**Background**

We sell handling equipment from a catalogue to small packing shops and warehouses. Many of them stack heavy cartons on pallets by hand. They have no crane, no compressed air and no wish to drill their floors, and the packing place moves every few weeks. They need a mobile palletizing balance arm: a hand-guided folding jib with a powered 80 kg hoist. We expect to sell 100 a year.

**Goals**

- Lift 80 kg, gripper included, at any point from 0.8 m to at least 2.3 m from the main pivot.
- Lift the full load at 35 m/min or faster, all shift long.
- Move the hook's bearing point from 100 mm above the floor, or lower, to at least 1.35 m.
- Swing round and round in one direction without limit.
- Need no more than 30 N of steady push to swing, and 25 N of hand force to command a lift.
- Stay where the operator leaves it.

**Constraints**

- It stands free, with full load at full reach in any direction, on floors that fall up to 1.5%.
- Two people roll it to a new place. It then passes a doorway 1.6 m wide and 2.9 m high. Goods lifts limit its mass to 800 kg.
- Supply is one single-phase 220 V outlet; rated input is 900 W.
- The load stays up when power fails, and a static test load of 100 kg is held. An emergency stop is within the operator's reach.
- Electrical equipment follows IEC 60204-32.
- Customers' grippers hang from a hook or screw on an M16 male thread.
- It works indoors in dry air with carton dust.
- Works cost should stay near 5,000 euros.

---

**What 80 kg at full reach asks for**

I give the arm 2600 mm of reach, in links of 1325 and 1275 mm. The load's moment about the column is 785 N × 2.6 m = 2.0 kN·m. Arms and hoist add an estimated 1.5, so the column sees 3.5 kN·m. With a machine of 690 kg and its load, 7.55 kN in all, the centre of gravity lies 3.5 / 7.55 = 0.46 m from the column's axis.

**Standing up without ballast**

On its castors alone the nearest tipping line can be 465 mm out, so the machine would tip at about the rated load. Ballast for twice that load would take it past a tonne. A fixed base 1.5 m square would stand, but adds about 120 kg of deck and holds pallets 130 to 160 mm further off.

I choose four legs that fold along the deck's sides. At 522 mm from pivot to foot, the pads of two folded legs clear each other by 8 mm. Spread, the feet stand 897 mm lengthwise and 1062 mm crosswise from the column's axis, and it takes about 3.4 times the rated load to tip the machine.

If the floor leaves one diagonal pair carrying, a foot takes 7.55 × (0.5 + 0.46/2.78) = 5.0 kN. The 50 × 80 × 4 leg tube then sees about 130 MPa, and each hinge lug 5.0 × 522/110 = 24 kN. A 12 mm plunger locks each leg. A 500 N kick at the foot puts 500 × 522/40 = 6.5 kN on it, or 58 MPa of shear.

**A deck that is not just thick**

The deck is 20 mm plate on 60 × 40 × 4 tubes. Plain plate as stiff lengthwise would be 34 mm thick and bring the machine to about 810 kg, over the limit. The worst bending is crosswise, where only the two end tubes help: 5.4 kN on two feet, 0.85 m outside the column's pad, is 4.6 kN·m and gives about 95 MPa.

**The column takes the arm's moment**

A 50 mm spindle with a 20 mm bore would see 3.5 kN·m / 12 cm³ = 290 MPa if it carried the arm alone, and its bending would show at the hook. So a post under the inner arm carries two rollers that run on a turned track round the column, 617 mm below the hub's middle. The moment becomes at most 5.7 kN at each level, or 3.5 kN on each roller. The hub's two 30210 taper roller bearings carry the upper 5.7 kN, the weight, and the roll when the outer arm stands square to the inner: 1.1 kN·m, which alone puts 92 MPa in the spindle.

The roller pins are eccentric by 1 mm, so the arm can be set level. The treads are crowned by 0.08 mm to keep contact off their edges. The column is 273 × 8 mm pipe for stiffness: it leans about 0.4 mrad under 3.5 kN·m.

**Hoist behind the elbow, rope over the arm**

A hoist hung at the tip would add its estimated 35 kg at 2.6 m, where the operator must swing it. I put it 235 mm behind the elbow, where it also counterweights the outer arm. The rope leaves the drum level, passes over the elbow's slip ring and turns down over one sheave. That is why the tip is raised. A hardened fork below the sheave's axis takes side pull.

**Torque for each axis**

Lift: with handle and hook about 84 kg hangs on the rope, which asks 824 N × 0.06 m = 49 N·m at the 120 mm drum. A 750 W servo motor of 2.39 N·m, through a 25:1 planetary reducer at 94%, gives 56 N·m continuously. At 3000 rpm the drum could wind 45 m/min; I set 40. The brake's 3.2 N·m holds 80 N·m at the drum, or 1.33 kN. The drive is limited to 65 N·m, so it cannot pull more than the brake holds.

Shoulder and elbow are pushed by hand. Bronze pads give drag against drift: at the shoulder 1.8 kN × 0.15 × 28.5 mm is about 8 N·m, and at the elbow about 5.

In transport the elbow's drag would give way to 5 N·m / 1.275 m = 4 N at the tip, and the arm could swing out. So sprung 12 mm plungers pin both joints: the shoulder's in the column, the elbow's in its hub, with the outer arm folded back to the left as seen from the push bar. There 100 N at the tip puts 100 × 1275/59 = 2.2 kN on the pin, or 19 MPa of shear.

**A handle that follows the hand**

The load hangs from a steel rod, and the grip slides on that rod by 6 mm each way between two springs. At about 1 N/mm and 9 mm of preload they give 9 N to start and 15 at full stroke. Raising also lifts the grip's own weight, some 3 N. A Hall sensor reads the grip, a load cell the load, and the stop button sits on the same head.

**Power through turning joints**

Mains passes each pivot through a hollow spindle and a bought slip ring, so the shoulder turns endlessly. Both pivots share one slip ring type. Signals run inside the outer arm and down a coiled cable round the rope. The stop circuit is wired, not programmed, and the column, both arms and the hoist have earth points of their own.

**Making a hundred a year**

Sawn tube, laser-cut plate and turned hubs are welded; bearing seats are bored afterwards, because welding moves them. Moulds for the two large hoist covers might cost 40,000 euros, or 400 a machine in the first year. The cost aim rules that out, so the covers are vacuum formed in ABS, with drafted sides and generous corners. Small shells are nylon powder prints. Castors, feet, spirit levels, plungers, bearings, motor, reducer, drive, load cell and hook are bought.

**Assembly and service**

The painted platform gets castors and legs, then the column and its spindle. Each arm is lowered on its spindle and closed by sleeve, upper bearing, nut and cap. Then the feet are screwed until a frame level on the inner arm reads alike all the way round, and the two spirit levels are set to that. The hoist is built on a bench and hung on four M10 bolts. The rope's end unscrews above the closed handle, and a service button lets the drum creep to wind on a new rope.

**Check against the brief**

- **Load and reach:** reach met, 0.68 to 2.6 m; the elbow's stops bar the space nearer the column. That the arms, the roller post and their welds bear 80 kg lift after lift isn't shown: their stresses and fatigue life must be worked out before release.
- **Speed and duty:** speed met by calculation, 40 m/min. The motor's torque suffices for a whole shift, with 49 of 56 N·m used; the braking resistor's heat when full loads are lowered all day is to be tested. Lowering gives back up to 550 W and the resistor takes 100, so it bears that for about a fifth of the time. We still have to ask you for your busiest cycle; more than that needs a larger resistor.
- **Hook travel:** met, about 30 to 1530 mm, clear of the platform and its legs.
- **Endless swing:** met at the shoulder; the elbow turns 150° each way.
- **Push:** 8 N·m / 0.68 m = 12 N at the hook turns the shoulder against its drag pad with the arm folded. Elbow, seals and rollers add to that; to be tested.
- **Lift command:** met by calculation, about 18 N upward.
- **Staying put:** to be tested. The shoulder's drag holds the loaded arm only if the column stands within 8/3500 = 2.3 mrad of plumb, the elbow's only up to about 4.5. A 1.5% floor is 15 mrad out, so two crossed spirit levels on the column's flange, set true to the shoulder's axis, show 1 mrad.
- **Free standing:** met by calculation with the feet down, but missed while nothing keeps the hoist from lifting with them up. A 1.5% fall along the feet's diagonal puts the lowest foot (1390 + 770) × 0.015 = 32 mm below the castors; there are 40. The stem's upper guide then holds it by only 2 mm, so a kick at a foot run out that far is to be tested.
- **Doorway:** met, about 1.40 m wide with the arm folded, and 2.60 m high.
- **Mass:** met by estimate, 690 kg.
- **Rolling by two people:** to be tested. On a 1.5% fall the machine pulls downhill with 6770 × 0.015 = 102 N, so each castor has a pedal that locks wheel and swivel. The pedals point the way the machine last rolled, so after a lengthwise push two of them reach past the deck's edge.
- **Supply:** 220 V; lifting takes 824 N × 0.67 m/s = 550 W at the rope, so 900 W should cover the losses. To be tested.
- **Holding:** a spring closes the brake when power fails, so the load stays up. 100 kg and the handle pull 1.02 kN against the brake's 1.33; met by calculation.
- **Emergency stop:** met, on the handle.
- **IEC 60204-32:** to be tested.
- **Grippers:** met, hook and M16 thread.
- **Dust:** to be tested. The hubs are sealed, but the hoist's fan draws unfiltered air. Its air slots need a filter, and the cooling must be worked out again with it.
- **Cost:** not costed; parts and hours must be priced against your 5,000 euros before release. Formed covers, sawn and laser-cut weldments and hand-swung joints serve it.

Some weak spots remain, and the first could hurt someone. The interlock proves that the legs are locked out, not that the feet are down, so the operator must screw them down before lifting. Each foot needs a switch that closes under load, and the hoist must get no power until all four have closed; how to treat a foot that unloads as the arm swings has to be worked out. The track's contact stress is estimated near 700 MPa, but its S355 steel starts to yield under a roller near 1.7 × 355 = 600. It needs a harder steel, or rollers that press less sharply, and then a wear test.

The model that follows still lacks the foot switches, the air filter and a track that its rollers don't overload. We can't release the machine to you until they are in it.

design.py (build123d, millimetres) builds the pieces and their assembly, and ends with product, the parts list, where each made piece names the folder of its shop programs. Its other words: bodies: what moves as one, the first standing still; joins: how the copies of a body hold; joints: a tree, each at 0 in the pose drawn; after: joints that move first; holds_by: the pair that keeps a setting, or hand, or load; stops: copies that meet at the end of a range; couples: gears, screws, belts and cables; followers: pushed along until they touch; springs: their two ends; cables: drawn only; order: each copy with the way it comes from, and how far; show: about six seconds of the product at work; beside: lies by the product; carries: the load of its use; yearly: how many are made in a year; spec: the ratings, loads, sizes and flows of such a product; drives: what moves each axis; tools: tool points with their payload; unit: two parts of one bought reducer or screw. Part 1 of 5:

FILE: design.py
"""Mobile palletizing balance arm: a hand-guided folding jib with an 80 kg servo rope hoist."""

from functools import cache
from math import asin, atan2, cos, degrees, hypot, pi, radians, sin, tan
from typing import NamedTuple

from build123d import *


# ---------------------------------------------------------------- axes and pose
INNER_REACH, OUTER_REACH = 1325, 1275
SHOULDER_POSE, ELBOW_POSE = 140, 25
ELBOW_SWING = 150  # each way from straight
PARK_POSE = 180  # for transport the inner arm is pinned straight ahead
LIFT_UP, LIFT_DOWN = 380, 1120
PAYLOAD_KG = 80

# ---------------------------------------------------------------- platform
DECK_L, DECK_W, DECK_T, DECK_Z = 1240, 1180, 20, 230
FRAME_TUBE = (60, 40, 4)  # wide, high, wall
FRAME_Z = DECK_Z - DECK_T - FRAME_TUBE[1]
LONG_TUBE_L = DECK_L - 2 * FRAME_TUBE[0]
CROSS_Y, COLUMN_PAD_T = 250, 25
LONG_TUBES_Y = (CROSS_Y, (DECK_W - FRAME_TUBE[0]) / 2)
LASH_X, LASH_HOLE_Y, LASH_SLOT_Y, LASH_D, LASH_L = 545, 155, 410, 20, 64
CASTOR_X, CASTOR_Y, CASTOR_TRAIL = 535, 505, 40
CASTOR_PAD, CASTOR_PAD_T = 130, 12
CASTOR_H = FRAME_Z - CASTOR_PAD_T
CASTOR_PLATE, CASTOR_PITCH, WHEEL_D, WHEEL_W = (100, 115, 6), (70, 85), 125, 40
CORNERS = [(-1, -1), (1, -1), (1, 1), (-1, 1)]

ANGLE_SIDE, ANGLE_WEB, ANGLE_T = 110, 70, 10
PIVOT_IN, PIVOT_OUT = 50, 65  # the leg's pivot from the deck's corner
LUG_R, LUG_T, LUG_GAP, LUG_Z = 33, 15, 95, 132
ANGLE_H = LUG_GAP + 2 * LUG_T
LOCK_PLATE_T, LOCK_LOBE, LOCK_EAR = 10, 12, 20  # under each leg's root is a plate with two holes for an indexing plunger
BARREL_D, BARREL_H, BARREL_FLAT = 62, LUG_GAP - LOCK_PLATE_T - 1, 18
LEG_Z = LUG_Z + LUG_T + LOCK_PLATE_T
LEG_TUBE, LEG_REACH, LEG_BLOCK = (50, 80, 4), 522, 60
LEG_REST, LEG_SPREAD = 1, 132  # a leg locks this far off the deck and this far out, well short of its hard stops
LEG_TUBE_L = LEG_REACH - LEG_BLOCK / 2 - BARREL_FLAT
PIN_D, PIN_PLAY, PIN_HOLE, CLIP_PLAY, CLIP_T = 20, 0.06, 20.3, 0.8, 1.3
FOOT_D, FOOT_NECK, FOOT_H, FOOT_PITCH = 90, 42, 255, 2.5
FOOT_NUT_H, FOOT_COLLAR_D, FOOT_COLLAR_H = 10, 34, 8
FOOT_DROP, FOOT_SEAT, FOOT_SEAT_L, FOOT_BORE = 40, 25, 16, 20.3  # a foot goes 40 below the castors
LOCK_R, LOCK_ANGLE, LOCK_THREAD, LOCK_PITCH = 40, 6, 20, 1.5  # a kick of 500 N at the foot puts 6.5 kN on the pin
LOCK_PIN, LOCK_HOLE, LOCK_SPREAD = 12, 12.5, 13
# In a folded leg the pin stops on the tube; only in a spread leg does it pass through the plate and reach its sensor
LOCK_STROKE, LOCK_HOME = LOCK_SPREAD + 0.5, LOCK_SPREAD - LOCK_PLATE_T
LOCK_PULL = LOCK_STROKE - LOCK_HOME
LOCK_BODY, LOCK_HEXAGON, LOCK_SENSOR, LOCK_KNOB = 22, (24, 10), (20, 0, -16), (28, 18)
LOCK_STEM, LOCK_COLLAR, LOCK_COLLAR_Z = 7, (14, 3), -4.5
LEAD_D, LEAD_X, LEAD_HOLE = 4, 300, 40  # the sensors' leads run under the deck to the column
MAINS_D, TIE_MOUNTS, TIE_MOUNT = 8, [(-390, 495), (-85, 530)], (20, 20, 2)

PUSH_TUBE, RAIL_TUBE = (30, 30, 2), (20, 20, 2)
PUSH_X, PUSH_Y, PUSH_Z, RAIL_Z = 555, 270, 947, 608
PUSH_FOOT, PUSH_FOOT_T, PUSH_PITCH = 110, 8, 84
PUSH_POST_L = PUSH_Z - DECK_Z - PUSH_FOOT_T

# ---------------------------------------------------------------- column
COLUMN_D, COLUMN_TOP = 273, 1935
COLUMN_WALL, TOP_T, TOP_STOCK, TOP_EDGE = 8, 19, 1, 1
FLANGE, FLANGE_T, FLANGE_R, FLANGE_BOLT, FLANGE_WASHER = 430, 20, 15, (170, 115), (21, 37, 3)
COLUMN_Z = DECK_Z + FLANGE_T
LEVEL, LEVEL_PITCH, LEVEL_AT = (80, 16, 16), 68, 176  # two spirit levels lie crossed on the flange
GUSSET_FOOT, GUSSET_HEAD, GUSSET_H, GUSSET_T, GUSSET_SNIPE = 160, 25, 455, 12, 12
TRACK_Z, TRACK_H, TRACK_D = 1376, 100, 281
TRACK_BORE, TRACK_SPIGOT, TRACK_SPIGOT_L = 240, 254, 25  # the lower spigot enters the tightest 273 x 8 pipe
HEAD_SEAT, HEAD_SEAT_L, HEAD_PLAY, TOP_SPIGOT_L = 261, 13, 0.2, 5  # turned seats in the head's pipe centre the track and the top plate
TRACK_R = TRACK_D / 2
COLUMN_L, COLUMN_HEAD_L = TRACK_Z - COLUMN_Z, COLUMN_TOP - TOP_T + TOP_SPIGOT_L - TRACK_Z - TRACK_H
EYE_R, EYE_ANGLE = 115, -60  # the lifting eye's hole
M12_NUT = (12, 18, 10.8)
ISOLATOR, ISOLATOR_Z, ISOLATOR_PITCH, ENTRY_UP, ENTRY_SIDE = (52, 96, 280), 1080, 304, 70, 26
ISOLATOR_PAD, EARTH_DOWN, ENTRY_D, LEADS_UP = (390, 50, 8), 182, 20, 20
ENTRY_L = ISOLATOR_PAD[2] + COLUMN_WALL + 4
HAND_HOLE, HAND_COVER, HAND_PITCH = 90, (110, 150, 2), 124  # behind the column, to draw the leads into the isolator
HAND_Z = ISOLATOR_Z + ENTRY_UP
POWER_PLUG_L, BUSH_BORE, GLAND_H = 42, 17, 25
TAG_T, TAG_L = 0.8, 16  # an earth wire's ring terminal
SOCKET_FLANGE, SOCKET_T = 156, 12
SOCKET_D, SOCKET_PCD = 90, 124

# ---------------------------------------------------------------- the two pivots
BORE_PRESS, SLIP_FIT = 0.02, 0.02  # bearing seats N7 and g6
HUB_D, CAP_T, HUB_GAP = 140, 8, 4
HUB_HEIGHTS = SHOULDER_HUB_H, ELBOW_HUB_H = 184, 218
CONE_D, CUP_D, CONE_W, CUP_W, TAPER_W = 50, 90, 20, 17, 21.75  # each hub turns on two opposed bearings 30210
# The shoulder's pair holds the arm against sideways roll; the rollers are set to carry its dead weight, and share the load's moment with the pair
ABUTMENT_D, ABUTMENT_L, SLEEVE_D = 80, 12, 57  # the bearings' abutments
GREASE_Z, GREASE_THREAD, GREASE_ANGLES = 40, 16, (-90, 150)
COLLAR_D, COLLAR_H, SEAL_D, SEAL_W = 65, 16, 95, 10
HUB_BORE, CONE_SINK, SPINDLE_SINK = 60, 18, 5
SPINDLE_GRIP, SPINDLE_BORE = 104, 20
NUT_THREAD, NUT_PITCH, NUT_D, NUT_H = 45, 1.5, 65, 10  # bearing nut KM 9
TAB_T, TAB_W, TAB_R = 1.25, 6, 20  # tab washer MB 9
SPINDLE_KEY_Z, SPINDLE_KEY_DEPTH = -74, 3.5
SPINDLE_FOOT = -SPINDLE_GRIP - NUT_H - 3
CAP_PCD, CAP_PILOT, CAP_HOLE, CAP_EARTH = 116, 3, 42, (0, -57)
RING_D, RING_H, RING_GLAND = 88, 60, 14
RING_PCD, RING_ROTOR, RING_STUB, RING_STUB_L = 70, 40, 22, 15
PEG_R, PEG_D, PEG_L = 16, 5, 6  # a peg drives the slip ring's rotor
RING_PLAY, RING_GAP = 1.2, 2  # the rotor floats in the spindle's bore and above its end
RING_SIDE, RING_SIDE_Z = -112, 48  # its second outlet takes the elbow's lead away from the rope
DRAG_THREAD, DRAG_SCREW_L, DRAG_PAD_D, DRAG_PAD_L, SADDLE = 20, 20, 17.3, 9.5, 1.3
# In six pairs the disc springs press with 1.8 kN and drag the shoulder with 8 N m; singly, with 1.1 kN and the elbow with 5 N m
DRAG_SPRING = (8.2, 16, 11.5)  # bore, outside and fitted length

# ---------------------------------------------------------------- inner arm
INNER_TUBE, INNER_Z, INNER_FLAT = (80, 120, 6), 2004, 57
INNER_TOP = INNER_Z + INNER_TUBE[1]
BLOCK_L, BLOCK_POCKET = 150, 76
INNER_L = INNER_REACH - BLOCK_L / 2 - INNER_FLAT
POST_TUBE, POST_X = (60, 40, 4), 188
BRACE_TUBE, BRACE_Z, BRACE_ANGLE = (60, 80, 4), 1612, 31
BRACE_L = (INNER_Z - BRACE_Z) / sin(radians(BRACE_ANGLE))
ROLLER_D, ROLLER_H, ROLLER_SPREAD, ECCENTRIC = 62, 56, 35, 1
ROLLER_CROWN = 0.08  # the tread falls by this toward its edges
YOKE_Z, YOKE_T, YOKE_GAP, YOKE_WEB = 1374, 12, 80, (60, 60, 4)
YOKE_BACK, YOKE_HALF, YOKE_EAR, YOKE_SPREAD, YOKE_CLEAR = 222, 54, 200, 44, 147
YOKE_TOP = YOKE_Z + YOKE_GAP + 2 * YOKE_T
POST_FOOT, POST_FOOT_PITCH = (60, 2 * YOKE_HALF, 15), (34, 84)
POST_FOOT_X, POST_Z = YOKE_BACK - POST_FOOT[0] / 2, YOKE_TOP + POST_FOOT[2]
POST_L = INNER_Z - POST_Z
DOWEL_D, DOWEL_L = 8, 20
PARK_LUG, PARK_UP = (40, 62, LUG_T), 42  # a plunger on a tail of the upper yoke pins the arm to the column
PARK_R, PARK_ANGLE, PARK_HOLE, YOKE_TAIL = 141, -65, 14, 78
ELBOW_LUG, ELBOW_PIN_R, ELBOW_PIN_SINK = (40, 38, LUG_T), 59, 11  # a second plunger, beside the elbow block, pins the folded outer arm by its hub
PIN_COLLAR, PIN_TAIL, PIN_THREAD = 24, 14, 12
PIN_FOOT, PIN_RELIEF = -27, (9.5, -13, -10)
BALL_OD, BALL_W, SPACER_D, SPACER_L = 42, 12, 26, 11.8  # bearing 6004
ROLLER_STACK = ROLLER_H + 2 * SPACER_L
STOP_R, STOP_D, STOP_H, BUFFER_D, BUFFER_H = 100, 25, 61, 40, 25
STOP_NECK, STOP_BARB, STOP_HOLE = 20, 21.5, 25.2
ARCH_X, LOOP_X, LOOP_Z, GROMMET_HOLE = 160, 1085, 1840, 14

# ---------------------------------------------------------------- outer arm
OUTER_TUBE, OUTER_Z, OUTER_FLAT = (60, 100, 4), 2237, 63
DOUBLER_TUBE, DOUBLER_L, DOUBLER_BEVEL, DOUBLER_CAP = (60, 50, 4), 410, 60, (90, 52, 3)
TIP_X, TIP_T, TIP_BEND = 1016, 4, 6
TIP_L, TIP_H, TIP_KNEE, TIP_CROWN, TIP_THROAT = 281, 261, 124, 131, (206, 130)
TIP_INSIDE = OUTER_TUBE[0] - 2 * TIP_T
ROPE_D, ROPE_Z, ROPE_SLOT = 5, 2483, 18
SHEAVE_R, SHEAVE_D, SHEAVE_W = 55, 124, 28
SHEAVE_X, SHEAVE_Z = OUTER_REACH - SHEAVE_R, ROPE_Z - SHEAVE_R
SIGHT_D = 6
ROPE_EYE, ROPE_EYE_X, ROPE_EYE_SLOT, ROPE_EYE_EDGE, ROPE_EYE_PITCH = (30, 14), OUTER_REACH + 3, 10, 3, 18
ROPE_EYE_Z = OUTER_Z + TIP_THROAT[1] + ROPE_EYE[1] / 2
SIGNAL_IN_X, SIGNAL_OUT_X = 130, 1068
HANGER_UP, HANGER_SCREW, HANGER_T = 85, 12, 2  # the clip from which the coiled cable hangs
STUB_L, BRACKET, BRACKET_Z = 31, (200, 150, 12), 2291
BRACKET_PITCH = (164, 114)

# ---------------------------------------------------------------- hoist: x toward the tip, y up, z along the drum
DRUM_X, DRUM_D = -235, 120
DRUM_Z = ROPE_Z - DRUM_D / 2
CASE = [(110, 92, 22), (-250, 172, 22), (-287, 0, 500), (-250, -175, 22), (110, -175, 70)]  # x, y, corner radius
WRAP_T, WRAP_NEAR, WRAP_FAR, WRAP_LAP, WRAP_ENDS = 2, -115, 150, 13, (69, -101)
COVER_T, COVER_EDGE, COVER_SKIRT, SKIRT_DRAFT, SKIRT_GAP = 3.1, 12, 14, 3, 0.65  # the wall as it is after forming
CHEEK_T, CHEEK_IN, CHEEK_PAD, HATCH_POST_L = 15, 45, (66, -98), 75
CHEEK_OUT = CHEEK_IN + CHEEK_T
NEAR_COVER = {"rim": WRAP_NEAR + WRAP_LAP, "low": -CHEEK_OUT - HATCH_POST_L - COVER_T, "high": -230, "foot": -53, "top": -100, "taper": 4}
FAR_COVER = {"rim": WRAP_FAR - WRAP_LAP, "low": 205, "high": 333, "foot": -175, "top": -95, "taper": 7}
HATCH = [(98, 74, 60), (-40, 105, 14), (-40, -164, 14), (98, -164, 66)]
HATCH_H, HATCH_T, HATCH_EDGE, HATCH_SINK, HATCH_POSTS = 22, 2.5, 12, 7, [(66, 42), (-18, 76), (24, -138)]
MOUNT_X, MOUNT_T, MOUNT_TOP, MOUNT_FOOT, MOUNT_NEAR, MOUNT_FAR = 114, 15, 98, -207, 100, 133
BUSH_FLANGE, BUSH_D, BUSH_L, BUSH_PCD = 66, 42, 42, 54
GLANDS = {"mains": (-21, 85), "signal": (-10, -80)}  # y, z
STAY_Y, STAY_UP = 88, 32  # two screws in the near cover's step
SERVICE, SERVICE_Z, SERVICE_D, SERVICE_TAIL = (3, 0.09), 95, 12, 22  # a button under the case lets the drum creep, to wind on a new rope
VENT, VENT_X, VENT_PITCH, VENT_COUNT, VENT_Z = (34, 5), -220, 10, 25, -81  # air inlet under the case
FAN_AT, FAN, FAN_HOLE, FAN_PITCH, GUARD_T = (-10, -100), (80, 80, 25), 76, 71.5, 2  # it blows out through the far cover
CHEEK_SCREWS_Y = (48, -15, -85)
WINDOWS, WINDOW, SLACK_HOLE = [(-100, -110), (-90, 80)], (70, 32), (88, 24, GROMMET_HOLE)
AIR_WINDOWS, AIR_WINDOW, DRIVE_BAY, DRIVE_PLUG_H, DRIVE_PLUG_PITCH = [(-165, 112), (-10, 76)], (90, 28), (60, 194), 30, 45
STAY_T, STAY_W, STAY_FOOT, STAY_TAB = 2, 16, 24, 16
CHEEK_EARTH, MOUNT_EARTH, WRAP_EARTH_Z = (-62, -152), (-112, -45), 115
GUIDE_RODS = [(-22, -88), (22, -88)]
TIE_RODS = GUIDE_RODS + [(-232, 135), (-232, -148), (62, -135)]
ROD_D, ROD_SINK = 12, 3
RATIO, MOTOR_NM, BRAKE_NM, GEAR_YIELD, LIFT_M_MIN = 25, 2.39, 3.2, 0.94, 40
TORQUE_LIMIT = 1.15  # the drive's current limit, in rated torques: the rope can't pull more than 1.08 kN, and the brake holds 1.33
REDUCER_D, REDUCER_L, REDUCER_PILOT, REDUCER_PCD, SHAFT_D = 90, 116, 68, 80, 22
PILOT_SINK, SHAFT_HOLE = 5.5, 44
COLLAR_SCREW = (15.5, 6, 101)  # across the slit of the reducer's input
MOTOR_SQUARE, MOTOR_PILOT, MOTOR_PCD, MOTOR_SHAFT = 80, 70, 90, 19
STATOR_L, BRAKE_L, ENCODER_L = 94, 32, 22
KEY, KEY_Z = (6, 28), 24
HUB_LAND, HUB_RELIEF, HUB_FLOAT = 12, 0.4, 2  # the drum rests on a short land of the reducer's shaft, and floats along it
GROOVE_PITCH, GROOVE_DEPTH, GROOVE_TIP, GROOVE_ANGLE, EXIT_Z = 6, 2, 2.9, 60, -6
BARREL_ENDS, DRUM_FLANGE_D, DRUM_FLANGE_Z, DRUM_END = (-38, 22), 124, 32, 43
JOURNAL_D, JOURNAL_OD, JOURNAL_W, JOURNAL_LIP = 35, 62, 14, 2  # bearing 6007
JOURNAL_PRESS, JOURNAL_SEAT = 0.012, JOURNAL_OD + SLIP_FIT  # k5 and H7
JOURNAL_Z = -CHEEK_OUT + JOURNAL_LIP
CLAMP_T, CLAMP_W, CLAMP_SPAN, CLAMP_ANGLE, CLAMP_SCREW_Z = 8, 20, 48, 180, 37
KEEPER_BORE, KEEPER_D, KEEPER_END, KEEPER_SLOT_Z, KEEPER_SLOT, KEEPER_MOUTH = 128, 136, 21, -20, 8, (55, 83)
KEEPER_EAR_R, KEEPER_EAR_D, KEEPER_EAR_T, KEEPER_EARS = 76, 14, 4, (0, 130, 230)
GUIDE_HALF, GUIDE_TOP, GUIDE_FOOT, GUIDE_W, GUIDE_CLEAR, GUIDE_Z = 34, -72, -108, 44, 77, -6
FINGER_D, FINGER_Z, FINGER_SCREW = 6, EXIT_Z - GROOVE_PITCH / 2, 8
LIMIT_AT, LIMIT_L, LIMIT_TIP, LIMIT_GAP = (0, -88), 56, 4.5, 0.4  # a switch opens 0.3 further on: 44 of rope behind the range, three times the finger's backlash
SLACK_Y, SLACK_PITCH, SLACK_BODY = 14, 24, (22, 40, 36)
SUPPLY_AT, SUPPLY, SUPPLY_PITCH = (-133, 0), (97, 129, 30), 60
EARS_T, EARS = 3, 6  # a unit's mounting ears, and its screws' distance from the body
UNITS = {  # place on the cheek, size, and whether the ears lie along x or y
    "Mains filter": ((0, -125), (70, 44, 36), "x"), "Contactor": ((-180, -115), (58, 45, 60), "x"),
    "Braking resistor": ((-185, 70), (110, 40, 20), "x"), "Servo drive": ((-215, 0), (50, 160, 150), "y"),
    "Battery box": ((30, -52), (52, 22, 20), "x")}
FAR_UNITS = ("Mains filter", "Contactor", "Braking resistor")
BOARD_T, BOARD_AT, BOARD, BOARD_PITCH, BOARD_STAND = 1.6, (-145, 0), (70, 140), (60, 84), 10
BOARD_PLUGS = {"fan": (-28, -62), "supply": (-28, -52), "contactor": (-28, -29), "service": (-28, -16), "top": (-28, -5), "bottom": (-28, 6),
               "slack": (-28, 17), "brake": (-28, 30), "handle": (28, 20), "drive": (28, -20)}
PAY_OUT = pi * DRUM_D / 360  # mm of rope for a degree of the drum

# ---------------------------------------------------------------- handle: z from the underside of its head
HANDLE_Z, HEAD_R, SHELL_T = 1517, 70, 3
BOWL_R, BOWL_H, BAND_R, BAND_TOP, CROWN_R, CROWN_TOP = 48, 35, 73, 91, 57, 151
NECK_R, NECK_TOP = (47, 43), 251
PANEL_X, PANEL, PANEL_Z, BUTTON_X, BUTTON_Z, PLUG_Z = 78, (62, 34, 3), 63, 66, 120, 214
GRIP_R, GRIP_TOP_R, GRIP_FOOT_R, GRIP_FOOT = 20, 34, 46, -160
SWIVEL_D, SWIVEL_L, HOOK_L = 42, 60, 150
COIL_R, COIL_WIRE, COIL_TURNS, COIL_Z, COIL_PITCH = 58, 7, 17, 1782, (12, 52)
TIE_R, TIE_SEAT, NECK_SCREW_R, TRIAD = 55, 28, 37, (60, 180, 300)
DISC_D, DISC_T, DISC_WIRE, CELL_D, CELL_H = 96, 4, (26, 12), 34, 50
DISC_TOP = CROWN_TOP - SHELL_T
CELL_THREAD, CELL_GRIP, JAM_H, TERMINAL_L, ROD_FLATS = 12, 14, 6, 94, (17, 118, 138)  # each end of the load cell has a jam nut
CELL_HEXAGON = (22, 8)  # the upper one stands above the neck: the rope's end is checked and unscrewed with the handle shut
CELL_TOP = NECK_TOP + CELL_HEXAGON[1]
CELL_FOOT = CELL_TOP - CELL_H
LOAD_ROD_D, GRIP_TRAVEL, STEM_D, STEM_TOP, MAGNET_H, SPRING_BORE = 20, 6, 36, 22, 5, 29
GRIP_SPRING, GRIP_SPRING_L = {"wire": 1.6, "outer": 24, "active_coils": 6, "free_length": 39}, 30
# Each spring presses a washer on a ring of the rod with 9 N, and the grip stands between the washers.
# The upper is a snap ring; the lower is clamped by the grip stop's sleeve, and drops out with it
SUPPORT_RING = (16.1, 22, 1.2)
WASHER_D, WASHER_T, SNAP_GROOVE, SNAP_T, SNAP_D, SNAP_ROOM = 28, 1, (19.2, 1.3), 1.2, 22.7, (25, 8)
GRIP_BUSH_D, GRIP_BUSH_L = 23, 15
ROD_FOOT = GRIP_FOOT - GRIP_TRAVEL
TOOL_THREAD, TOOL_THREAD_L, GRIP_STOP_D, GRIP_STOP_T = 16, 34, 40, 6
DIAL_D, DIAL_HOLE, DIAL_Z, DIAL_SCREW_R, EYE_Y = 92, 24, 43, 39, -42
DIAL_PLUGS = {"cable": (12, 32), "cell": (14, -31), "stop": (34, 10), "panel": (34, -9), "hand": (-14, -35), "tool": (-14, 35)}

# ---------------------------------------------------------------- modelling aids
UP, DOWN = (0, 0, 1), (0, 0, -1)
ON, UNDER = (Align.CENTER, Align.CENTER, Align.MIN), (Align.CENTER, Align.CENTER, Align.MAX)
PITCH = {3: 0.5, 4: 0.7, 5: 0.8, 6: 1, 8: 1.25, 10: 1.5, 12: 1.75, 16: 2, 20: 2.5}
DRILL_POINT = 118
CLEARANCE = {3: 3.4, 4: 4.5, 5: 5.5, 6: 6.6, 8: 9, 10: 11, 20: 22}


class Drilled(NamedTuple):
    """A hole: where it starts, its way, size and depth; a tapped one has a pitch, and a core that may run on."""
    at: tuple
    along: tuple
    d: float
    depth: float
    pitch: float = 0
    core: float = 0
    sink: float = 0
    reamed: bool = False


class Round(NamedTuple):
    """A turned piece: runs of (diameter, from z, to z) outside and inside, grooves, and the chamfer on its edges."""
    outside: list
    inside: list = []
    grooves: list = []
    edge: float = 0.5


def tapped(at, d, depth, along=DOWN, blind=False, pitch=None):
    pitch = pitch or PITCH[d]
    return Drilled(at, along, d, depth, pitch, depth + 3 * pitch if blind else 0)


def countersunk(at, screw, depth, along=DOWN):
    """For a screw to ISO 10642."""
    return Drilled(at, along, CLEARANCE[screw], depth, sink=2.24 * screw)


def polar(r, angle):
    return r * cos(radians(angle)), r * sin(radians(angle))


def circle_of(pcd, count, first=0):
    return [polar(pcd / 2, first + k * 360 / count) for k in range(count)]


def grid_of(dx, dy, x=0, y=0):
    return [(x + sx * dx / 2, y + sy * dy / 2) for sx, sy in CORNERS]


def facing(at, normal):
    return Location(Plane(at, z_dir=normal))


def drill(holes):
    """Cuts the holes in the part that is being built."""
    for hole in holes:
        with Locations(facing(hole.at, -Vector(hole.along))):
            Cylinder(hole.d / 2, hole.depth, align=UNDER, mode=Mode.SUBTRACT)
            if hole.core:
                Cylinder((hole.d - hole.pitch) / 2, hole.core, align=UNDER, mode=Mode.SUBTRACT)
            if hole.sink:
                Cone(hole.d / 2, hole.sink / 2, (hole.sink - hole.d) / 2, align=UNDER, mode=Mode.SUBTRACT)


def keyway(to, z0, z1):
    """Cuts a keyway along Z, toward +X, in the part that is being built."""
    with Locations((0, 0, z0)):
        Box(to, KEY[0], z1 - z0, align=(Align.MIN, Align.CENTER, Align.MIN), mode=Mode.SUBTRACT)


def contour(runs, edge, side=1):
    """The (r, z) corners of stepped runs, with a chamfer on every outer edge; side is -1 for a bore."""
    points = []
    for k, (d, z0, z1) in enumerate(runs):
        r = d / 2
        steps = (side * (d - runs[n][0]) / 2 if 0 <= n < len(runs) else d for n in (k - 1, k + 1))
        low, high = (min(edge, round(step / 2, 1)) if step > 0.2 else 0 for step in steps)
        points += [(r - side * low, z0), (r, z0 + low)] if low else [(r, z0)]
        points += [(r, z1 - high), (r - side * high, z1)] if high else [(r, z1)]
    return [p for k, p in enumerate(points) if not k or p != points[k - 1]]


def half_section(shape):
    """Half the section of a turned piece, to be revolved about Z."""
    outside = contour(shape.outside, shape.edge)
    inside = contour(shape.inside, shape.edge, -1) if shape.inside else [(0, outside[0][1]), (0, outside[-1][1])]
    with BuildSketch(Plane.XZ) as section:
        Polygon(*outside, *inside[::-1], align=None)
        for d, z0, z1 in shape.grooves:
            with Locations((d / 2, z0)):
                Rectangle(max(r for r, _ in outside), z1 - z0, align=Align.MIN, mode=Mode.SUBTRACT)
    return section.sketch


def turned(shape, holes=()):
    with BuildPart() as part:
        revolve(half_section(shape), Axis.Z)
        drill(holes)
    return part.part


def inset(path, by, closed=False):
    """A path of (x, y, corner radius) moved to its left."""
    moved = []
    for k, (x, y, r) in enumerate(path):
        ends = [(path[k - 1], path[k])] * (closed or k > 0) + [(path[k], path[(k + 1) % len(path)])] * (closed or k < len(path) - 1)
        ways = [(Vector(b[:2]) - Vector(a[:2])).normalized() for a, b in ends]
        first, last = (Vector(-w.Y, w.X) for w in (ways[0], ways[-1]))
        shift = (first + last) * (by / (1 + first.dot(last)))
        moved.append((x + shift.X, y + shift.Y, r and r - by * (1 if ways[0].cross(ways[-1]).Z > 0 else -1)))
    return moved


def rounded(path, plane=Plane.XY):
    """The face inside a closed path of (x, y, corner radius)."""
    with BuildSketch(plane) as face:
        Polygon(*(p[:2] for p in path), align=None)
        for x, y, r in path:
            if r:
                fillet(face.vertices().sort_by_distance((x, y, 0))[0], r)
    return face.sketch


def strip(path, thickness, plane=Plane.XY):
    """The edge of a bent sheet that lies to the left of an open path."""
    return rounded(path + inset(path, thickness)[::-1], plane)


def box_tube(size, length, start=0, end=0, holes=()):
    """Cold-formed tube along X, its ends sawn at a bevel."""
    w, h, wall = size
    with BuildPart() as part:
        with BuildSketch(Plane.YZ.offset(-h)):
            RectangleRounded(w, h, 2 * wall)
            RectangleRounded(w - 2 * wall, h - 2 * wall, wall, mode=Mode.SUBTRACT)
        extrude(amount=length + 2 * h)
        split(bisect_by=Plane((0, 0, 0), z_dir=(1, 0, -tan(radians(start)))))
        split(bisect_by=Plane((length, 0, 0), z_dir=(-1, 0, tan(radians(end)))))
        drill(holes)
    return part.part


def plate(w, h, t, r, cut=(), holes=()):
    """A rectangle with round corners; cut lists the laser's holes as (x, y, diameter)."""
    with BuildPart() as part:
        with BuildSketch():
            RectangleRounded(w, h, r)
            for x, y, d in cut:
                with Locations((x, y)):
                    Circle(d / 2, mode=Mode.SUBTRACT)
        extrude(amount=t)
        drill(holes)
    return part.part


def seated(shape, seats, holes=()):
    """A turned piece with flats milled across it, (x of the flat, from z, to z), for tubes or a spanner."""
    with BuildPart() as part:
        revolve(half_section(shape), Axis.Z)
        for x, z0, z1 in seats:
            with Locations((x, 0, z0)):
                Box(HUB_D, HUB_D, z1 - z0, align=(Align.MIN if x > 0 else Align.MAX, Align.CENTER, Align.MIN), mode=Mode.SUBTRACT)
        drill(holes)
    return part.part


def seat(x, z, height):
    return x, z - 0.5, z + height + 0.5


def hexagon(flats, plane=Plane.XY):
    with BuildSketch(plane) as face:
        RegularPolygon(flats / 2, 6, major_radius=False)
    return face.sketch


def clip_pin(grip, head):
    """A headed 20 mm pin along -Z, grooved for an E-clip DIN 6799-12."""
    end = -grip - CLIP_PLAY
    return Round([(16, end - 4, end), (PIN_D - PIN_PLAY, end, 0), (head, 0, 3)], grooves=[(12, end - CLIP_T - 0.05, end)])


def ball_seats(width, press):
    """A bore with a seat for a 6004 bearing at each end."""
    return [(BALL_OD - press, 0, BALL_W), (BALL_OD - 6, BALL_W, width - BALL_W), (BALL_OD - press, width - BALL_W, width)]


# ================================================================ platform
COLUMN_BOLTS = [polar(hypot(*FLANGE_BOLT), degrees(atan2(FLANGE_BOLT[1], FLANGE_BOLT[0])) + 90 * k) for k in range(4)]
PUSH_BOLTS = [p for side in (-1, 1) for p in grid_of(PUSH_PITCH, PUSH_PITCH, PUSH_X, side * PUSH_Y)]
DECK_HOLES = [tapped((*p, DECK_T), 8, DECK_T) for p in PUSH_BOLTS]
COLUMN_PAD_HOLES = [tapped((*p, COLUMN_PAD_T), 20, COLUMN_PAD_T) for p in COLUMN_BOLTS] + [Drilled((0, 0, COLUMN_PAD_T), DOWN, SPINDLE_BORE, COLUMN_PAD_T)]
CASTOR_PAD_HOLES = [tapped((*p, CASTOR_PAD_T), 10, CASTOR_PAD_T) for p in grid_of(*CASTOR_PITCH)]
LEG_BARREL = Round([(BARREL_D, 0, BARREL_H)], [(PIN_D, 0, BARREL_H)], edge=1)
LEG_SEATS = [seat(BARREL_FLAT, 0, LEG_TUBE[1])]
LEG_BLOCK_HOLES = [Drilled((LEG_BLOCK / 2, 0, LEG_TUBE[1] / 2), DOWN, FOOT_SEAT, LEG_TUBE[1] / 2, reamed=True), tapped((LEG_BLOCK / 2, 0, -LEG_TUBE[1] / 2), 20, LEG_TUBE[1] / 2, UP)]
FOOT_COLLAR = Round([(FOOT_SEAT + 0.04, -FOOT_SEAT_L, 0), (FOOT_COLLAR_D, 0, FOOT_COLLAR_H)], [(FOOT_BORE, -FOOT_SEAT_L, FOOT_COLLAR_H)])
LEG_PIN = clip_pin(ANGLE_H, 30)

# A leg folds in until its block meets the deck, and out until its tube meets the hinge angle
LEG_END = LEG_REACH + LEG_BLOCK / 2
LEG_FOLD = degrees(asin(PIVOT_OUT / hypot(LEG_END, LEG_TUBE[0] / 2)) - atan2(LEG_TUBE[0] / 2, LEG_END)) - LEG_REST
WEB_TIP = (ANGLE_T - PIVOT_IN, ANGLE_WEB - PIVOT_OUT)
LEG_SWING = LEG_FOLD + degrees(atan2(WEB_TIP[1], WEB_TIP[0]) - asin(LEG_TUBE[0] / 2 / hypot(*WEB_TIP)))
LOCK_AT = Vector(PIVOT_IN, PIVOT_OUT) + Vector(polar(LOCK_R, LOCK_ANGLE))
LOCK_LUG_HOLES = [tapped((LOCK_AT.X, LOCK_AT.Y, LUG_T), LOCK_THREAD, LUG_T, pitch=LOCK_PITCH)]
LOCK_ANGLES = (LOCK_ANGLE + LEG_FOLD, LOCK_ANGLE + LEG_FOLD - LEG_SPREAD)  # from the leg's axis
LOCK_HOLES = [Drilled((*polar(LOCK_R, angle), 0), UP, LOCK_HOLE, LOCK_PLATE_T) for angle in LOCK_ANGLES]
LOCK_PIVOT = Drilled((0, 0, 0), UP, PIN_D, LOCK_PLATE_T, reamed=True)


def vent(size, x):
    """The hole that lets the air out of a tube while it is welded shut."""
    return [Drilled((x, 0, -size[1] / 2), UP, 4, size[2])]


# Sawn tubes: section, length, bevel at the start, bevel at the end, holes
TUBES = {
    "End tube": (FRAME_TUBE, DECK_W, 0, 0, vent(FRAME_TUBE, DECK_W / 2)),
    "Long tube": (FRAME_TUBE, LONG_TUBE_L, 0, 0, vent(FRAME_TUBE, LONG_TUBE_L / 2) + [
        tapped((LONG_TUBE_L / 2 + way * LEAD_X, 0, -FRAME_TUBE[1] / 2), 4, FRAME_TUBE[2], UP) for way in (-1, 1)]),
    "Leg tube": (LEG_TUBE, LEG_TUBE_L, 0, 0, vent(LEG_TUBE, LEG_TUBE_L / 2)),
    "Push post": (PUSH_TUBE, PUSH_POST_L, 0, -45, []),
    "Push bar": (PUSH_TUBE, 2 * PUSH_Y, -45, 45, []),
    "Push rail": (RAIL_TUBE, 2 * PUSH_Y - PUSH_TUBE[0], 0, 0, vent(RAIL_TUBE, PUSH_Y)),
    "Inner arm tube": (INNER_TUBE, INNER_L, 0, 0, [Drilled((x - INNER_FLAT, 0, way * INNER_TUBE[1] / 2), (0, 0, -way), d, INNER_TUBE[2], pitch) for x, way, d, pitch in (
        (ARCH_X, 1, 16, 1.5), (LOOP_X, -1, 16, 1.5), (INNER_REACH - STOP_R, 1, STOP_HOLE, 0), (INNER_REACH - STOP_R, -1, STOP_HOLE, 0))]),
    "Roller post": (POST_TUBE, POST_L, 0, 0, vent(POST_TUBE, POST_L / 2)),
    "Yoke web": (YOKE_WEB, YOKE_GAP, 0, 0, vent(YOKE_WEB, YOKE_GAP / 2)),
    "Brace": (BRACE_TUBE, BRACE_L, BRACE_ANGLE, BRACE_ANGLE - 90, vent(BRACE_TUBE, BRACE_L / 2)),
    "Outer arm tube": (OUTER_TUBE, TIP_X - OUTER_FLAT, 0, 0, [Drilled((SIGNAL_IN_X - OUTER_FLAT, 0, OUTER_TUBE[1] / 2), DOWN, GROMMET_HOLE, OUTER_TUBE[2])]),
    "Doubler": (DOUBLER_TUBE, DOUBLER_L, 0, DOUBLER_BEVEL, vent(DOUBLER_TUBE, DOUBLER_L / 2)),
    "Hoist stub": (OUTER_TUBE, STUB_L, 0, 0, vent(OUTER_TUBE, STUB_L / 2)),
}


def make_deck():
    with BuildPart() as part:
        with BuildSketch():
            Rectangle(DECK_L, DECK_W)
            Circle(LEAD_HOLE / 2, mode=Mode.SUBTRACT)
            with Locations(*COLUMN_BOLTS):
                Circle(CLEARANCE[20] / 2, mode=Mode.SUBTRACT)
            with Locations((LASH_X, -LASH_HOLE_Y), (LASH_X, LASH_HOLE_Y)):
                Circle(LASH_D / 2, mode=Mode.SUBTRACT)
            with Locations((LASH_X, -LASH_SLOT_Y), (LASH_X, LASH_SLOT_Y)):
                SlotOverall(LASH_L, LASH_D, rotation=90, mode=Mode.SUBTRACT)
        extrude(amount=DECK_T)
        drill(DECK_HOLES)
    return part.part


def make_end_tube():
    return box_tube(*TUBES["End tube"])


def make_long_tube():
    return box_tube(*TUBES["Long tube"])


def make_column_pad():
    return plate(FLANGE, FLANGE, COLUMN_PAD_T, FLANGE_R, holes=COLUMN_PAD_HOLES)


def make_castor_pad():
    return plate(CASTOR_PAD, CASTOR_PAD, CASTOR_PAD_T, 8, holes=CASTOR_PAD_HOLES)


def make_hinge_angle():
    with BuildPart() as part:
        with BuildSketch():
            Rectangle(ANGLE_SIDE, ANGLE_T, align=Align.MIN)
            Rectangle(ANGLE_T, ANGLE_WEB, align=Align.MIN)
        extrude(amount=ANGLE_H)
    return part.part


def make_hinge_lug():
    with BuildPart() as part:
        with BuildSketch():
            with Locations((ANGLE_T, ANGLE_T)):
                Rectangle(PIVOT_IN + LUG_R - ANGLE_T, PIVOT_OUT - ANGLE_T, align=Align.MIN)
            with Locations((PIVOT_IN, PIVOT_OUT)):
                Circle(LUG_R)
                Circle(PIN_HOLE / 2, mode=Mode.SUBTRACT)
        extrude(amount=LUG_T)
    return part.part


def make_lock_lug():
    """The lower lug, which carries the leg, with an ear for its plunger."""
    lug = make_hinge_lug()
    with BuildPart() as part:
        add(lug)
        with BuildSketch(), Locations(LOCK_AT):
            Circle(LOCK_EAR)
            with Locations((LOCK_EAR, 0)):
                Rectangle(2 * LOCK_EAR, LOCK_AT.Y - ANGLE_T, align=Align.MAX)
        extrude(amount=LUG_T)
        drill(LOCK_LUG_HOLES)
    return part.part


def make_lock_plate():
    """The pulled pin rides under its sector from one hole to the other."""
    folded, spread = LOCK_ANGLES
    with BuildPart() as part:
        with BuildSketch():
            with BuildLine():
                rim = CenterArc((0, 0), LOCK_R + LOCK_LOBE, spread, folded - spread)
                Polyline(rim @ 1, (0, 0), rim @ 0)
            make_face()
            Circle(BARREL_D / 2)
            for angle in LOCK_ANGLES:
                SlotCenterPoint(polar(LOCK_R / 2, angle), polar(LOCK_R, angle), 2 * LOCK_LOBE)
        extrude(amount=LOCK_PLATE_T)
        drill([*LOCK_HOLES, LOCK_PIVOT])
    return part.part


def make_leg_barrel():
    return seated(LEG_BARREL, LEG_SEATS)


def make_leg_tube():
    return box_tube(*TUBES["Leg tube"])


def make_leg_block():
    with BuildPart() as part:
        Box(LEG_BLOCK, *LEG_TUBE[:2], align=(Align.MIN, Align.CENTER, Align.CENTER))
        drill(LEG_BLOCK_HOLES)
        with Locations((LEG_BLOCK / 2, 0, 0)):  # the drill's point leads into the thread
            Cone(0, FOOT_SEAT / 2, FOOT_SEAT / 2 / tan(radians(DRILL_POINT / 2)), align=UNDER, mode=Mode.SUBTRACT)
    return part.part


def make_leg_pin():
    return turned(LEG_PIN)


def make_foot_collar():
    """It steadies the top of the foot's stem."""
    return turned(FOOT_COLLAR)


def make_push_post():
    return box_tube(*TUBES["Push post"])


def make_push_bar():
    return box_tube(*TUBES["Push bar"])


def make_push_rail():
    return box_tube(*TUBES["Push rail"])


def make_push_foot():
    return plate(PUSH_FOOT, PUSH_FOOT, PUSH_FOOT_T, 8, [(0, 0, 10)] + [(*p, CLEARANCE[8]) for p in grid_of(PUSH_PITCH, PUSH_PITCH)])


# ================================================================ column
HAND_SCREWS = (-HAND_PITCH / 2, HAND_PITCH / 2)
LEVEL_SCREWS = [p for s in (-1, 1) for p in ((-LEVEL_AT, s * LEVEL_PITCH / 2), (s * LEVEL_PITCH / 2, -LEVEL_AT))]
LEVEL_HOLES = [tapped((*p, FLANGE_T), 4, 10, blind=True) for p in LEVEL_SCREWS]
COLUMN_HOLES = [Drilled((COLUMN_D / 2, 0, ISOLATOR_Z - COLUMN_Z + up), (-1, 0, 0), ENTRY_D, COLUMN_WALL + 1) for up in (ENTRY_UP, LEADS_UP)] + [
    tapped((0, COLUMN_D / 2, HAND_Z - COLUMN_Z + z), 5, COLUMN_WALL + 1, (0, -1, 0)) for z in HAND_SCREWS]
HAND_OPENING = Drilled((0, COLUMN_D / 2, HAND_Z - COLUMN_Z), (0, -1, 0), HAND_HOLE, 2.5 * COLUMN_WALL)
HAND_COVER_ARC = degrees(HAND_COVER[0] / ((COLUMN_D + HAND_COVER[2]) / 2))
TRACK_END = TRACK_H + HEAD_SEAT_L - 1
TRACK_RING = Round([(TRACK_SPIGOT, -TRACK_SPIGOT_L, 0), (TRACK_D, 0, TRACK_H), (HEAD_SEAT - HEAD_PLAY, TRACK_H, TRACK_END)], [(TRACK_BORE, -TRACK_SPIGOT_L, TRACK_END)])
COLUMN_HEAD = Round([(COLUMN_D, 0, COLUMN_HEAD_L)], [(HEAD_SEAT, 0, HEAD_SEAT_L), (COLUMN_D - 2 * COLUMN_WALL, HEAD_SEAT_L, COLUMN_HEAD_L - HEAD_SEAT_L),
                                                    (HEAD_SEAT, COLUMN_HEAD_L - HEAD_SEAT_L, COLUMN_HEAD_L)])
PARK_HOLES = [Drilled((*polar(COLUMN_D / 2, PARK_POSE + PARK_ANGLE), YOKE_TOP + PARK_UP - TRACK_Z - TRACK_H), (*polar(-1, PARK_POSE + PARK_ANGLE), 0), PARK_HOLE, COLUMN_WALL + 1)]
TOP_PLATE = Round([(HEAD_SEAT - HEAD_PLAY, 0, TOP_SPIGOT_L), (COLUMN_D, TOP_SPIGOT_L, TOP_T)], [(SOCKET_D, 0, TOP_T)], edge=TOP_EDGE)
ISOLATOR_PAD_HOLES = [tapped((x, 0, ISOLATOR_PAD[2]), d, ISOLATOR_PAD[2]) for x, d in ((-ISOLATOR_PITCH / 2, 6), (ISOLATOR_PITCH / 2, 6), (EARTH_DOWN, 4))]
SOCKET_SCREWS = circle_of(SOCKET_PCD, 6)
TOP_HOLES = [tapped((*p, TOP_T), 10, TOP_T) for p in SOCKET_SCREWS] + [tapped((*polar(EYE_R, EYE_ANGLE), TOP_T), 12, TOP_T)]
SOCKET_FOOT = SOCKET_T - SPINDLE_GRIP
SPINDLE_KEYWAY_TO = CONE_D / 2 + 2.8  # DIN 6885
SPINDLE_SOCKET = Round([(SOCKET_D - 0.05, SOCKET_FOOT, 0), (SOCKET_FLANGE, 0, SOCKET_T)], [(CONE_D, SOCKET_FOOT, SOCKET_T)], edge=1)
SOCKET_HOLES = [countersunk((*p, SOCKET_T), 10, SOCKET_T) for p in SOCKET_SCREWS]


def make_column_flange():
    return plate(FLANGE, FLANGE, FLANGE_T, FLANGE_R, [(0, 0, 200)] + [(*p, CLEARANCE[20]) for p in COLUMN_BOLTS], LEVEL_HOLES)


def make_column_tube():
    with BuildPart() as part:
        with BuildSketch():
            Circle(COLUMN_D / 2)
            Circle(COLUMN_D / 2 - COLUMN_WALL, mode=Mode.SUBTRACT)
        extrude(amount=COLUMN_L)
        drill(COLUMN_HOLES + [HAND_OPENING])
    return part.part


def make_column_head():
    """Its turned ends hold track and top plate in line while they are welded."""
    return turned(COLUMN_HEAD, PARK_HOLES)


def make_hand_cover():
    with BuildPart() as part:
        with BuildSketch(Plane.XZ.rotated((0, 0, 90 - HAND_COVER_ARC / 2))), Locations((COLUMN_D / 2, 0)):
            Rectangle(HAND_COVER[2], HAND_COVER[1], align=(Align.MIN, Align.CENTER))
        revolve(axis=Axis.Z, revolution_arc=HAND_COVER_ARC)
        drill([Drilled((0, COLUMN_D / 2 + HAND_COVER[2], z), (0, -1, 0), CLEARANCE[5], 2 * HAND_COVER[2]) for z in HAND_SCREWS])
    return part.part


def make_isolator_pad():
    return plate(*ISOLATOR_PAD, 8, [(-up, 0, ENTRY_D + 1) for up in (ENTRY_UP, LEADS_UP)], ISOLATOR_PAD_HOLES)


def make_gusset():
    with BuildPart() as part:
        with BuildSketch():
            Polygon((0, GUSSET_SNIPE), (GUSSET_SNIPE, 0), (GUSSET_FOOT, 0), (GUSSET_FOOT, GUSSET_SNIPE), (GUSSET_HEAD, GUSSET_H), (0, GUSSET_H), align=None)
        extrude(amount=GUSSET_T)
    return part.part


def make_track_ring():
    """A length of the column itself, between its two pipes."""
    return turned(TRACK_RING)


def make_top_plate():
    return turned(TOP_PLATE, TOP_HOLES)


def make_spindle_socket():
    with BuildPart() as part:
        revolve(half_section(SPINDLE_SOCKET), Axis.Z)
        keyway(SPINDLE_KEYWAY_TO, SOCKET_FOOT, SOCKET_T)
        drill(SOCKET_HOLES)
    return part.part


# ================================================================ pivots
def spindle(hub_h):
    """Hollow, with z = 0 under its collar and a locknut's thread at each end."""
    top, foot = HUB_GAP + hub_h - SPINDLE_SINK, SPINDLE_FOOT
    low, high = -SPINDLE_GRIP + 4, HUB_GAP + hub_h - CONE_SINK - 4
    return Round([(NUT_THREAD, foot, low), (CONE_D - SLIP_FIT, low, 0), (COLLAR_D, 0, COLLAR_H), (CONE_D - SLIP_FIT, COLLAR_H, high), (NUT_THREAD, high, top)],
                 [(SPINDLE_BORE, foot, top - RING_STUB_L - 1), (RING_STUB, top - RING_STUB_L - 1, top)],
                 [(NUT_THREAD - 2.5, low - 3, low), (NUT_THREAD - 2.5, high, high + 3)], 1)


def spindle_slots(hub_h):
    """For the two tab washers and the key: (x of the floor, from z, to z), between the middles of their round ends."""
    top, key = HUB_GAP + hub_h, (KEY[1] - KEY[0]) / 2
    return [(TAB_R - 0.5, SPINDLE_FOOT - TAB_W, -SPINDLE_GRIP + 0.5), (CONE_D / 2 - SPINDLE_KEY_DEPTH, SPINDLE_KEY_Z - key, SPINDLE_KEY_Z + key),
            (TAB_R - 0.5, top - CONE_SINK - 0.5, top - SPINDLE_SINK + TAB_W)]


def peg_hole(hub_h):
    return [Drilled((-PEG_R, 0, HUB_GAP + hub_h - SPINDLE_SINK), DOWN, PEG_D, PEG_L + 2)]

def slotted_spindle(hub_h):
    with BuildPart() as part:
        revolve(half_section(spindle(hub_h)), Axis.Z)
        for floor, z0, z1 in spindle_slots(hub_h):
            with BuildSketch(Plane.YZ.offset(floor)), Locations((0, (z0 + z1) / 2)):
                SlotCenterToCenter(z1 - z0, TAB_W, rotation=90)
            extrude(amount=CONE_D / 2, mode=Mode.SUBTRACT)
        drill(peg_hole(hub_h))
    return part.part


def hub(h):
    """Seats for the seal and both bearings; behind each seat is room for the cage, for grease and for a drift."""
    low, high = COLLAR_H - HUB_GAP + TAPER_W, h - CONE_SINK - TAPER_W
    return Round([(HUB_D, 0, h)], [(SEAL_D - BORE_PRESS, 0, SEAL_W), (CUP_D - BORE_PRESS, SEAL_W, low), (ABUTMENT_D, low, low + ABUTMENT_L),
                                   (HUB_BORE, low + ABUTMENT_L, high - ABUTMENT_L), (ABUTMENT_D, high - ABUTMENT_L, high), (CUP_D - BORE_PRESS, high, h)], edge=1)


def hub_holes(h, grease_angle):
    drag, nipple, inward = (0, -HUB_D / 2, h / 2), (*polar(HUB_D / 2, grease_angle), GREASE_Z), (*polar(-1, grease_angle), 0)
    return [tapped((*p, h), 6, 12, blind=True) for p in CAP_SCREWS] + [
        Drilled(drag, (0, 1, 0), DRAG_THREAD, DRAG_SCREW_L + 6, PITCH[DRAG_THREAD], (HUB_D - HUB_BORE) / 2 + 2),
        tapped(nipple, GREASE_THREAD, 10, inward, blind=True, pitch=1.5), Drilled(nipple, inward, 4, (HUB_D - ABUTMENT_D) / 2 + 1)]


def sleeve(hub_h):
    """The locknut clamps the cones through it, so its ground length sets the bearings; the drag pad rubs on it."""
    length = HUB_GAP + hub_h - CONE_SINK - COLLAR_H - 2 * CONE_W
    return Round([(SLEEVE_D, 0, length)], [(CONE_D + 0.1, 0, length)])


SHOULDER_HUB, ELBOW_HUB = map(hub, HUB_HEIGHTS)
SHOULDER_SLEEVE, ELBOW_SLEEVE = map(sleeve, HUB_HEIGHTS)
SHOULDER_Z, ELBOW_Z = COLUMN_TOP + SOCKET_T, INNER_TOP  # under the spindles' collars
CAP_SCREWS, RING_SCREWS = circle_of(CAP_PCD, 4, 45), circle_of(RING_PCD, 3)
SHOULDER_HOLES, ELBOW_HOLES = (hub_holes(h, angle) for h, angle in zip(HUB_HEIGHTS, GREASE_ANGLES))
ELBOW_HOLES += [Drilled((*polar(ELBOW_PIN_R, 90 - ELBOW_SWING), 0), UP, PARK_HOLE, ELBOW_PIN_SINK)]  # over the plunger when the arm is folded
SHOULDER_SEATS = [seat(INNER_FLAT, INNER_Z - SHOULDER_Z - HUB_GAP, INNER_TUBE[1])]
ELBOW_SEATS = [seat(OUTER_FLAT, OUTER_Z - DOUBLER_TUBE[1] - ELBOW_Z - HUB_GAP, OUTER_TUBE[1] + DOUBLER_TUBE[1]), seat(-OUTER_FLAT, OUTER_Z - ELBOW_Z - HUB_GAP, OUTER_TUBE[1])]
HUB_CAP = Round([(CUP_D - 0.1, -CAP_PILOT, 0), (HUB_D, 0, CAP_T)], [(CAP_HOLE, -CAP_PILOT, CAP_T)], edge=1)
CAP_HOLES = [countersunk((*p, CAP_T), 6, CAP_T) for p in CAP_SCREWS] + [countersunk((*p, -CAP_PILOT), 4, CAP_T + CAP_PILOT, UP) for p in RING_SCREWS] + [
    tapped((*CAP_EARTH, CAP_T), 4, CAP_T)]
DRAG_PAD = Round([(DRAG_PAD_D, -SADDLE, DRAG_PAD_L), (DRAG_SPRING[0] - 0.2, DRAG_PAD_L, DRAG_PAD_L + DRAG_SPRING[2] - 1)], edge=0.3)


def make_shoulder_spindle():
    return slotted_spindle(SHOULDER_HUB_H)


def make_elbow_spindle():
    return slotted_spindle(ELBOW_HUB_H)


def make_shoulder_sleeve():
    return turned(SHOULDER_SLEEVE)


def make_elbow_sleeve():
    return turned(ELBOW_SLEEVE)


def make_shoulder_hub():
    return seated(SHOULDER_HUB, SHOULDER_SEATS, SHOULDER_HOLES)


def make_elbow_hub():
    return seated(ELBOW_HUB, ELBOW_SEATS, ELBOW_HOLES)


def make_hub_cap():
    return turned(HUB_CAP, CAP_HOLES)


def make_drag_pad():
    """Its face is hollowed to the spindle's sleeve, and its stem guides the disc springs."""
    with BuildPart() as part:
        revolve(half_section(DRAG_PAD), Axis.Z)
        with Locations(facing((0, 0, -SLEEVE_D / 2), (0, 1, 0))):
            Cylinder(SLEEVE_D / 2, 2 * DRAG_PAD_D, mode=Mode.SUBTRACT)
    return part.part


# ================================================================ inner arm
ROLLERS = [polar(TRACK_R + ROLLER_D / 2, side * ROLLER_SPREAD) for side in (-1, 1)]
ROLLER_THROWS = [side * (ROLLER_SPREAD - 90) for side in (-1, 1)]  # each eccentric points along the track, so it sets as far in as out
ROLLER_PINS = [(x - ECCENTRIC * cos(radians(angle)), y - ECCENTRIC * sin(radians(angle))) for (x, y), angle in zip(ROLLERS, ROLLER_THROWS)]
YOKE_SCREWS, YOKE_DOWELS = grid_of(*POST_FOOT_PITCH, POST_FOOT_X), [(POST_FOOT_X, side * POST_FOOT_PITCH[1] / 2) for side in (-1, 1)]
UPPER_YOKE_HOLES = [Drilled((*p, YOKE_T), DOWN, d, YOKE_T, reamed=True) for d, points in ((PIN_COLLAR, ROLLER_PINS), (DOWEL_D, YOKE_DOWELS)) for p in points] + [
    tapped((*p, YOKE_T), 8, YOKE_T) for p in YOKE_SCREWS]
POST_FOOT_HOLES = [Drilled((x - POST_FOOT_X, y, POST_FOOT[2]), DOWN, d, POST_FOOT[2], reamed=d == DOWEL_D) for d, points in ((CLEARANCE[8], YOKE_SCREWS), (DOWEL_D, YOKE_DOWELS)) for x, y in points]
PARK_LUG_HOLES = [tapped((0, PARK_UP, LUG_T), LOCK_THREAD, LUG_T, pitch=LOCK_PITCH)]
ELBOW_LUG_HOLES = [tapped((0, ELBOW_PIN_R - INNER_TUBE[0] / 2, LUG_T), LOCK_THREAD, LUG_T, pitch=LOCK_PITCH)]
LOWER_YOKE_HOLES = [Drilled((*p, YOKE_T), DOWN, PIN_TAIL, YOKE_T, reamed=True) for p in ROLLER_PINS]
TRACK_ROLLER = Round([(ROLLER_D, 0, ROLLER_H)], ball_seats(ROLLER_H, BORE_PRESS), edge=1)
TREAD_EDGE = (ROLLER_D / 2 - ROLLER_CROWN, TRACK_ROLLER.edge - ROLLER_CROWN)
ROLLER_TREAD = [TREAD_EDGE, (ROLLER_D / 2, ROLLER_H / 2), (TREAD_EDGE[0], ROLLER_H - TREAD_EDGE[1])]
JOURNAL_FOOT = 1  # clear of the yoke, so that the nut clamps the bearings
ROLLER_PIN = Round([(PIN_THREAD, PIN_FOOT, PIN_RELIEF[2]), (PIN_TAIL - 0.05, PIN_RELIEF[2], JOURNAL_FOOT), (PIN_COLLAR - 0.05, JOURNAL_FOOT, YOKE_GAP + YOKE_T)], grooves=[PIN_RELIEF])
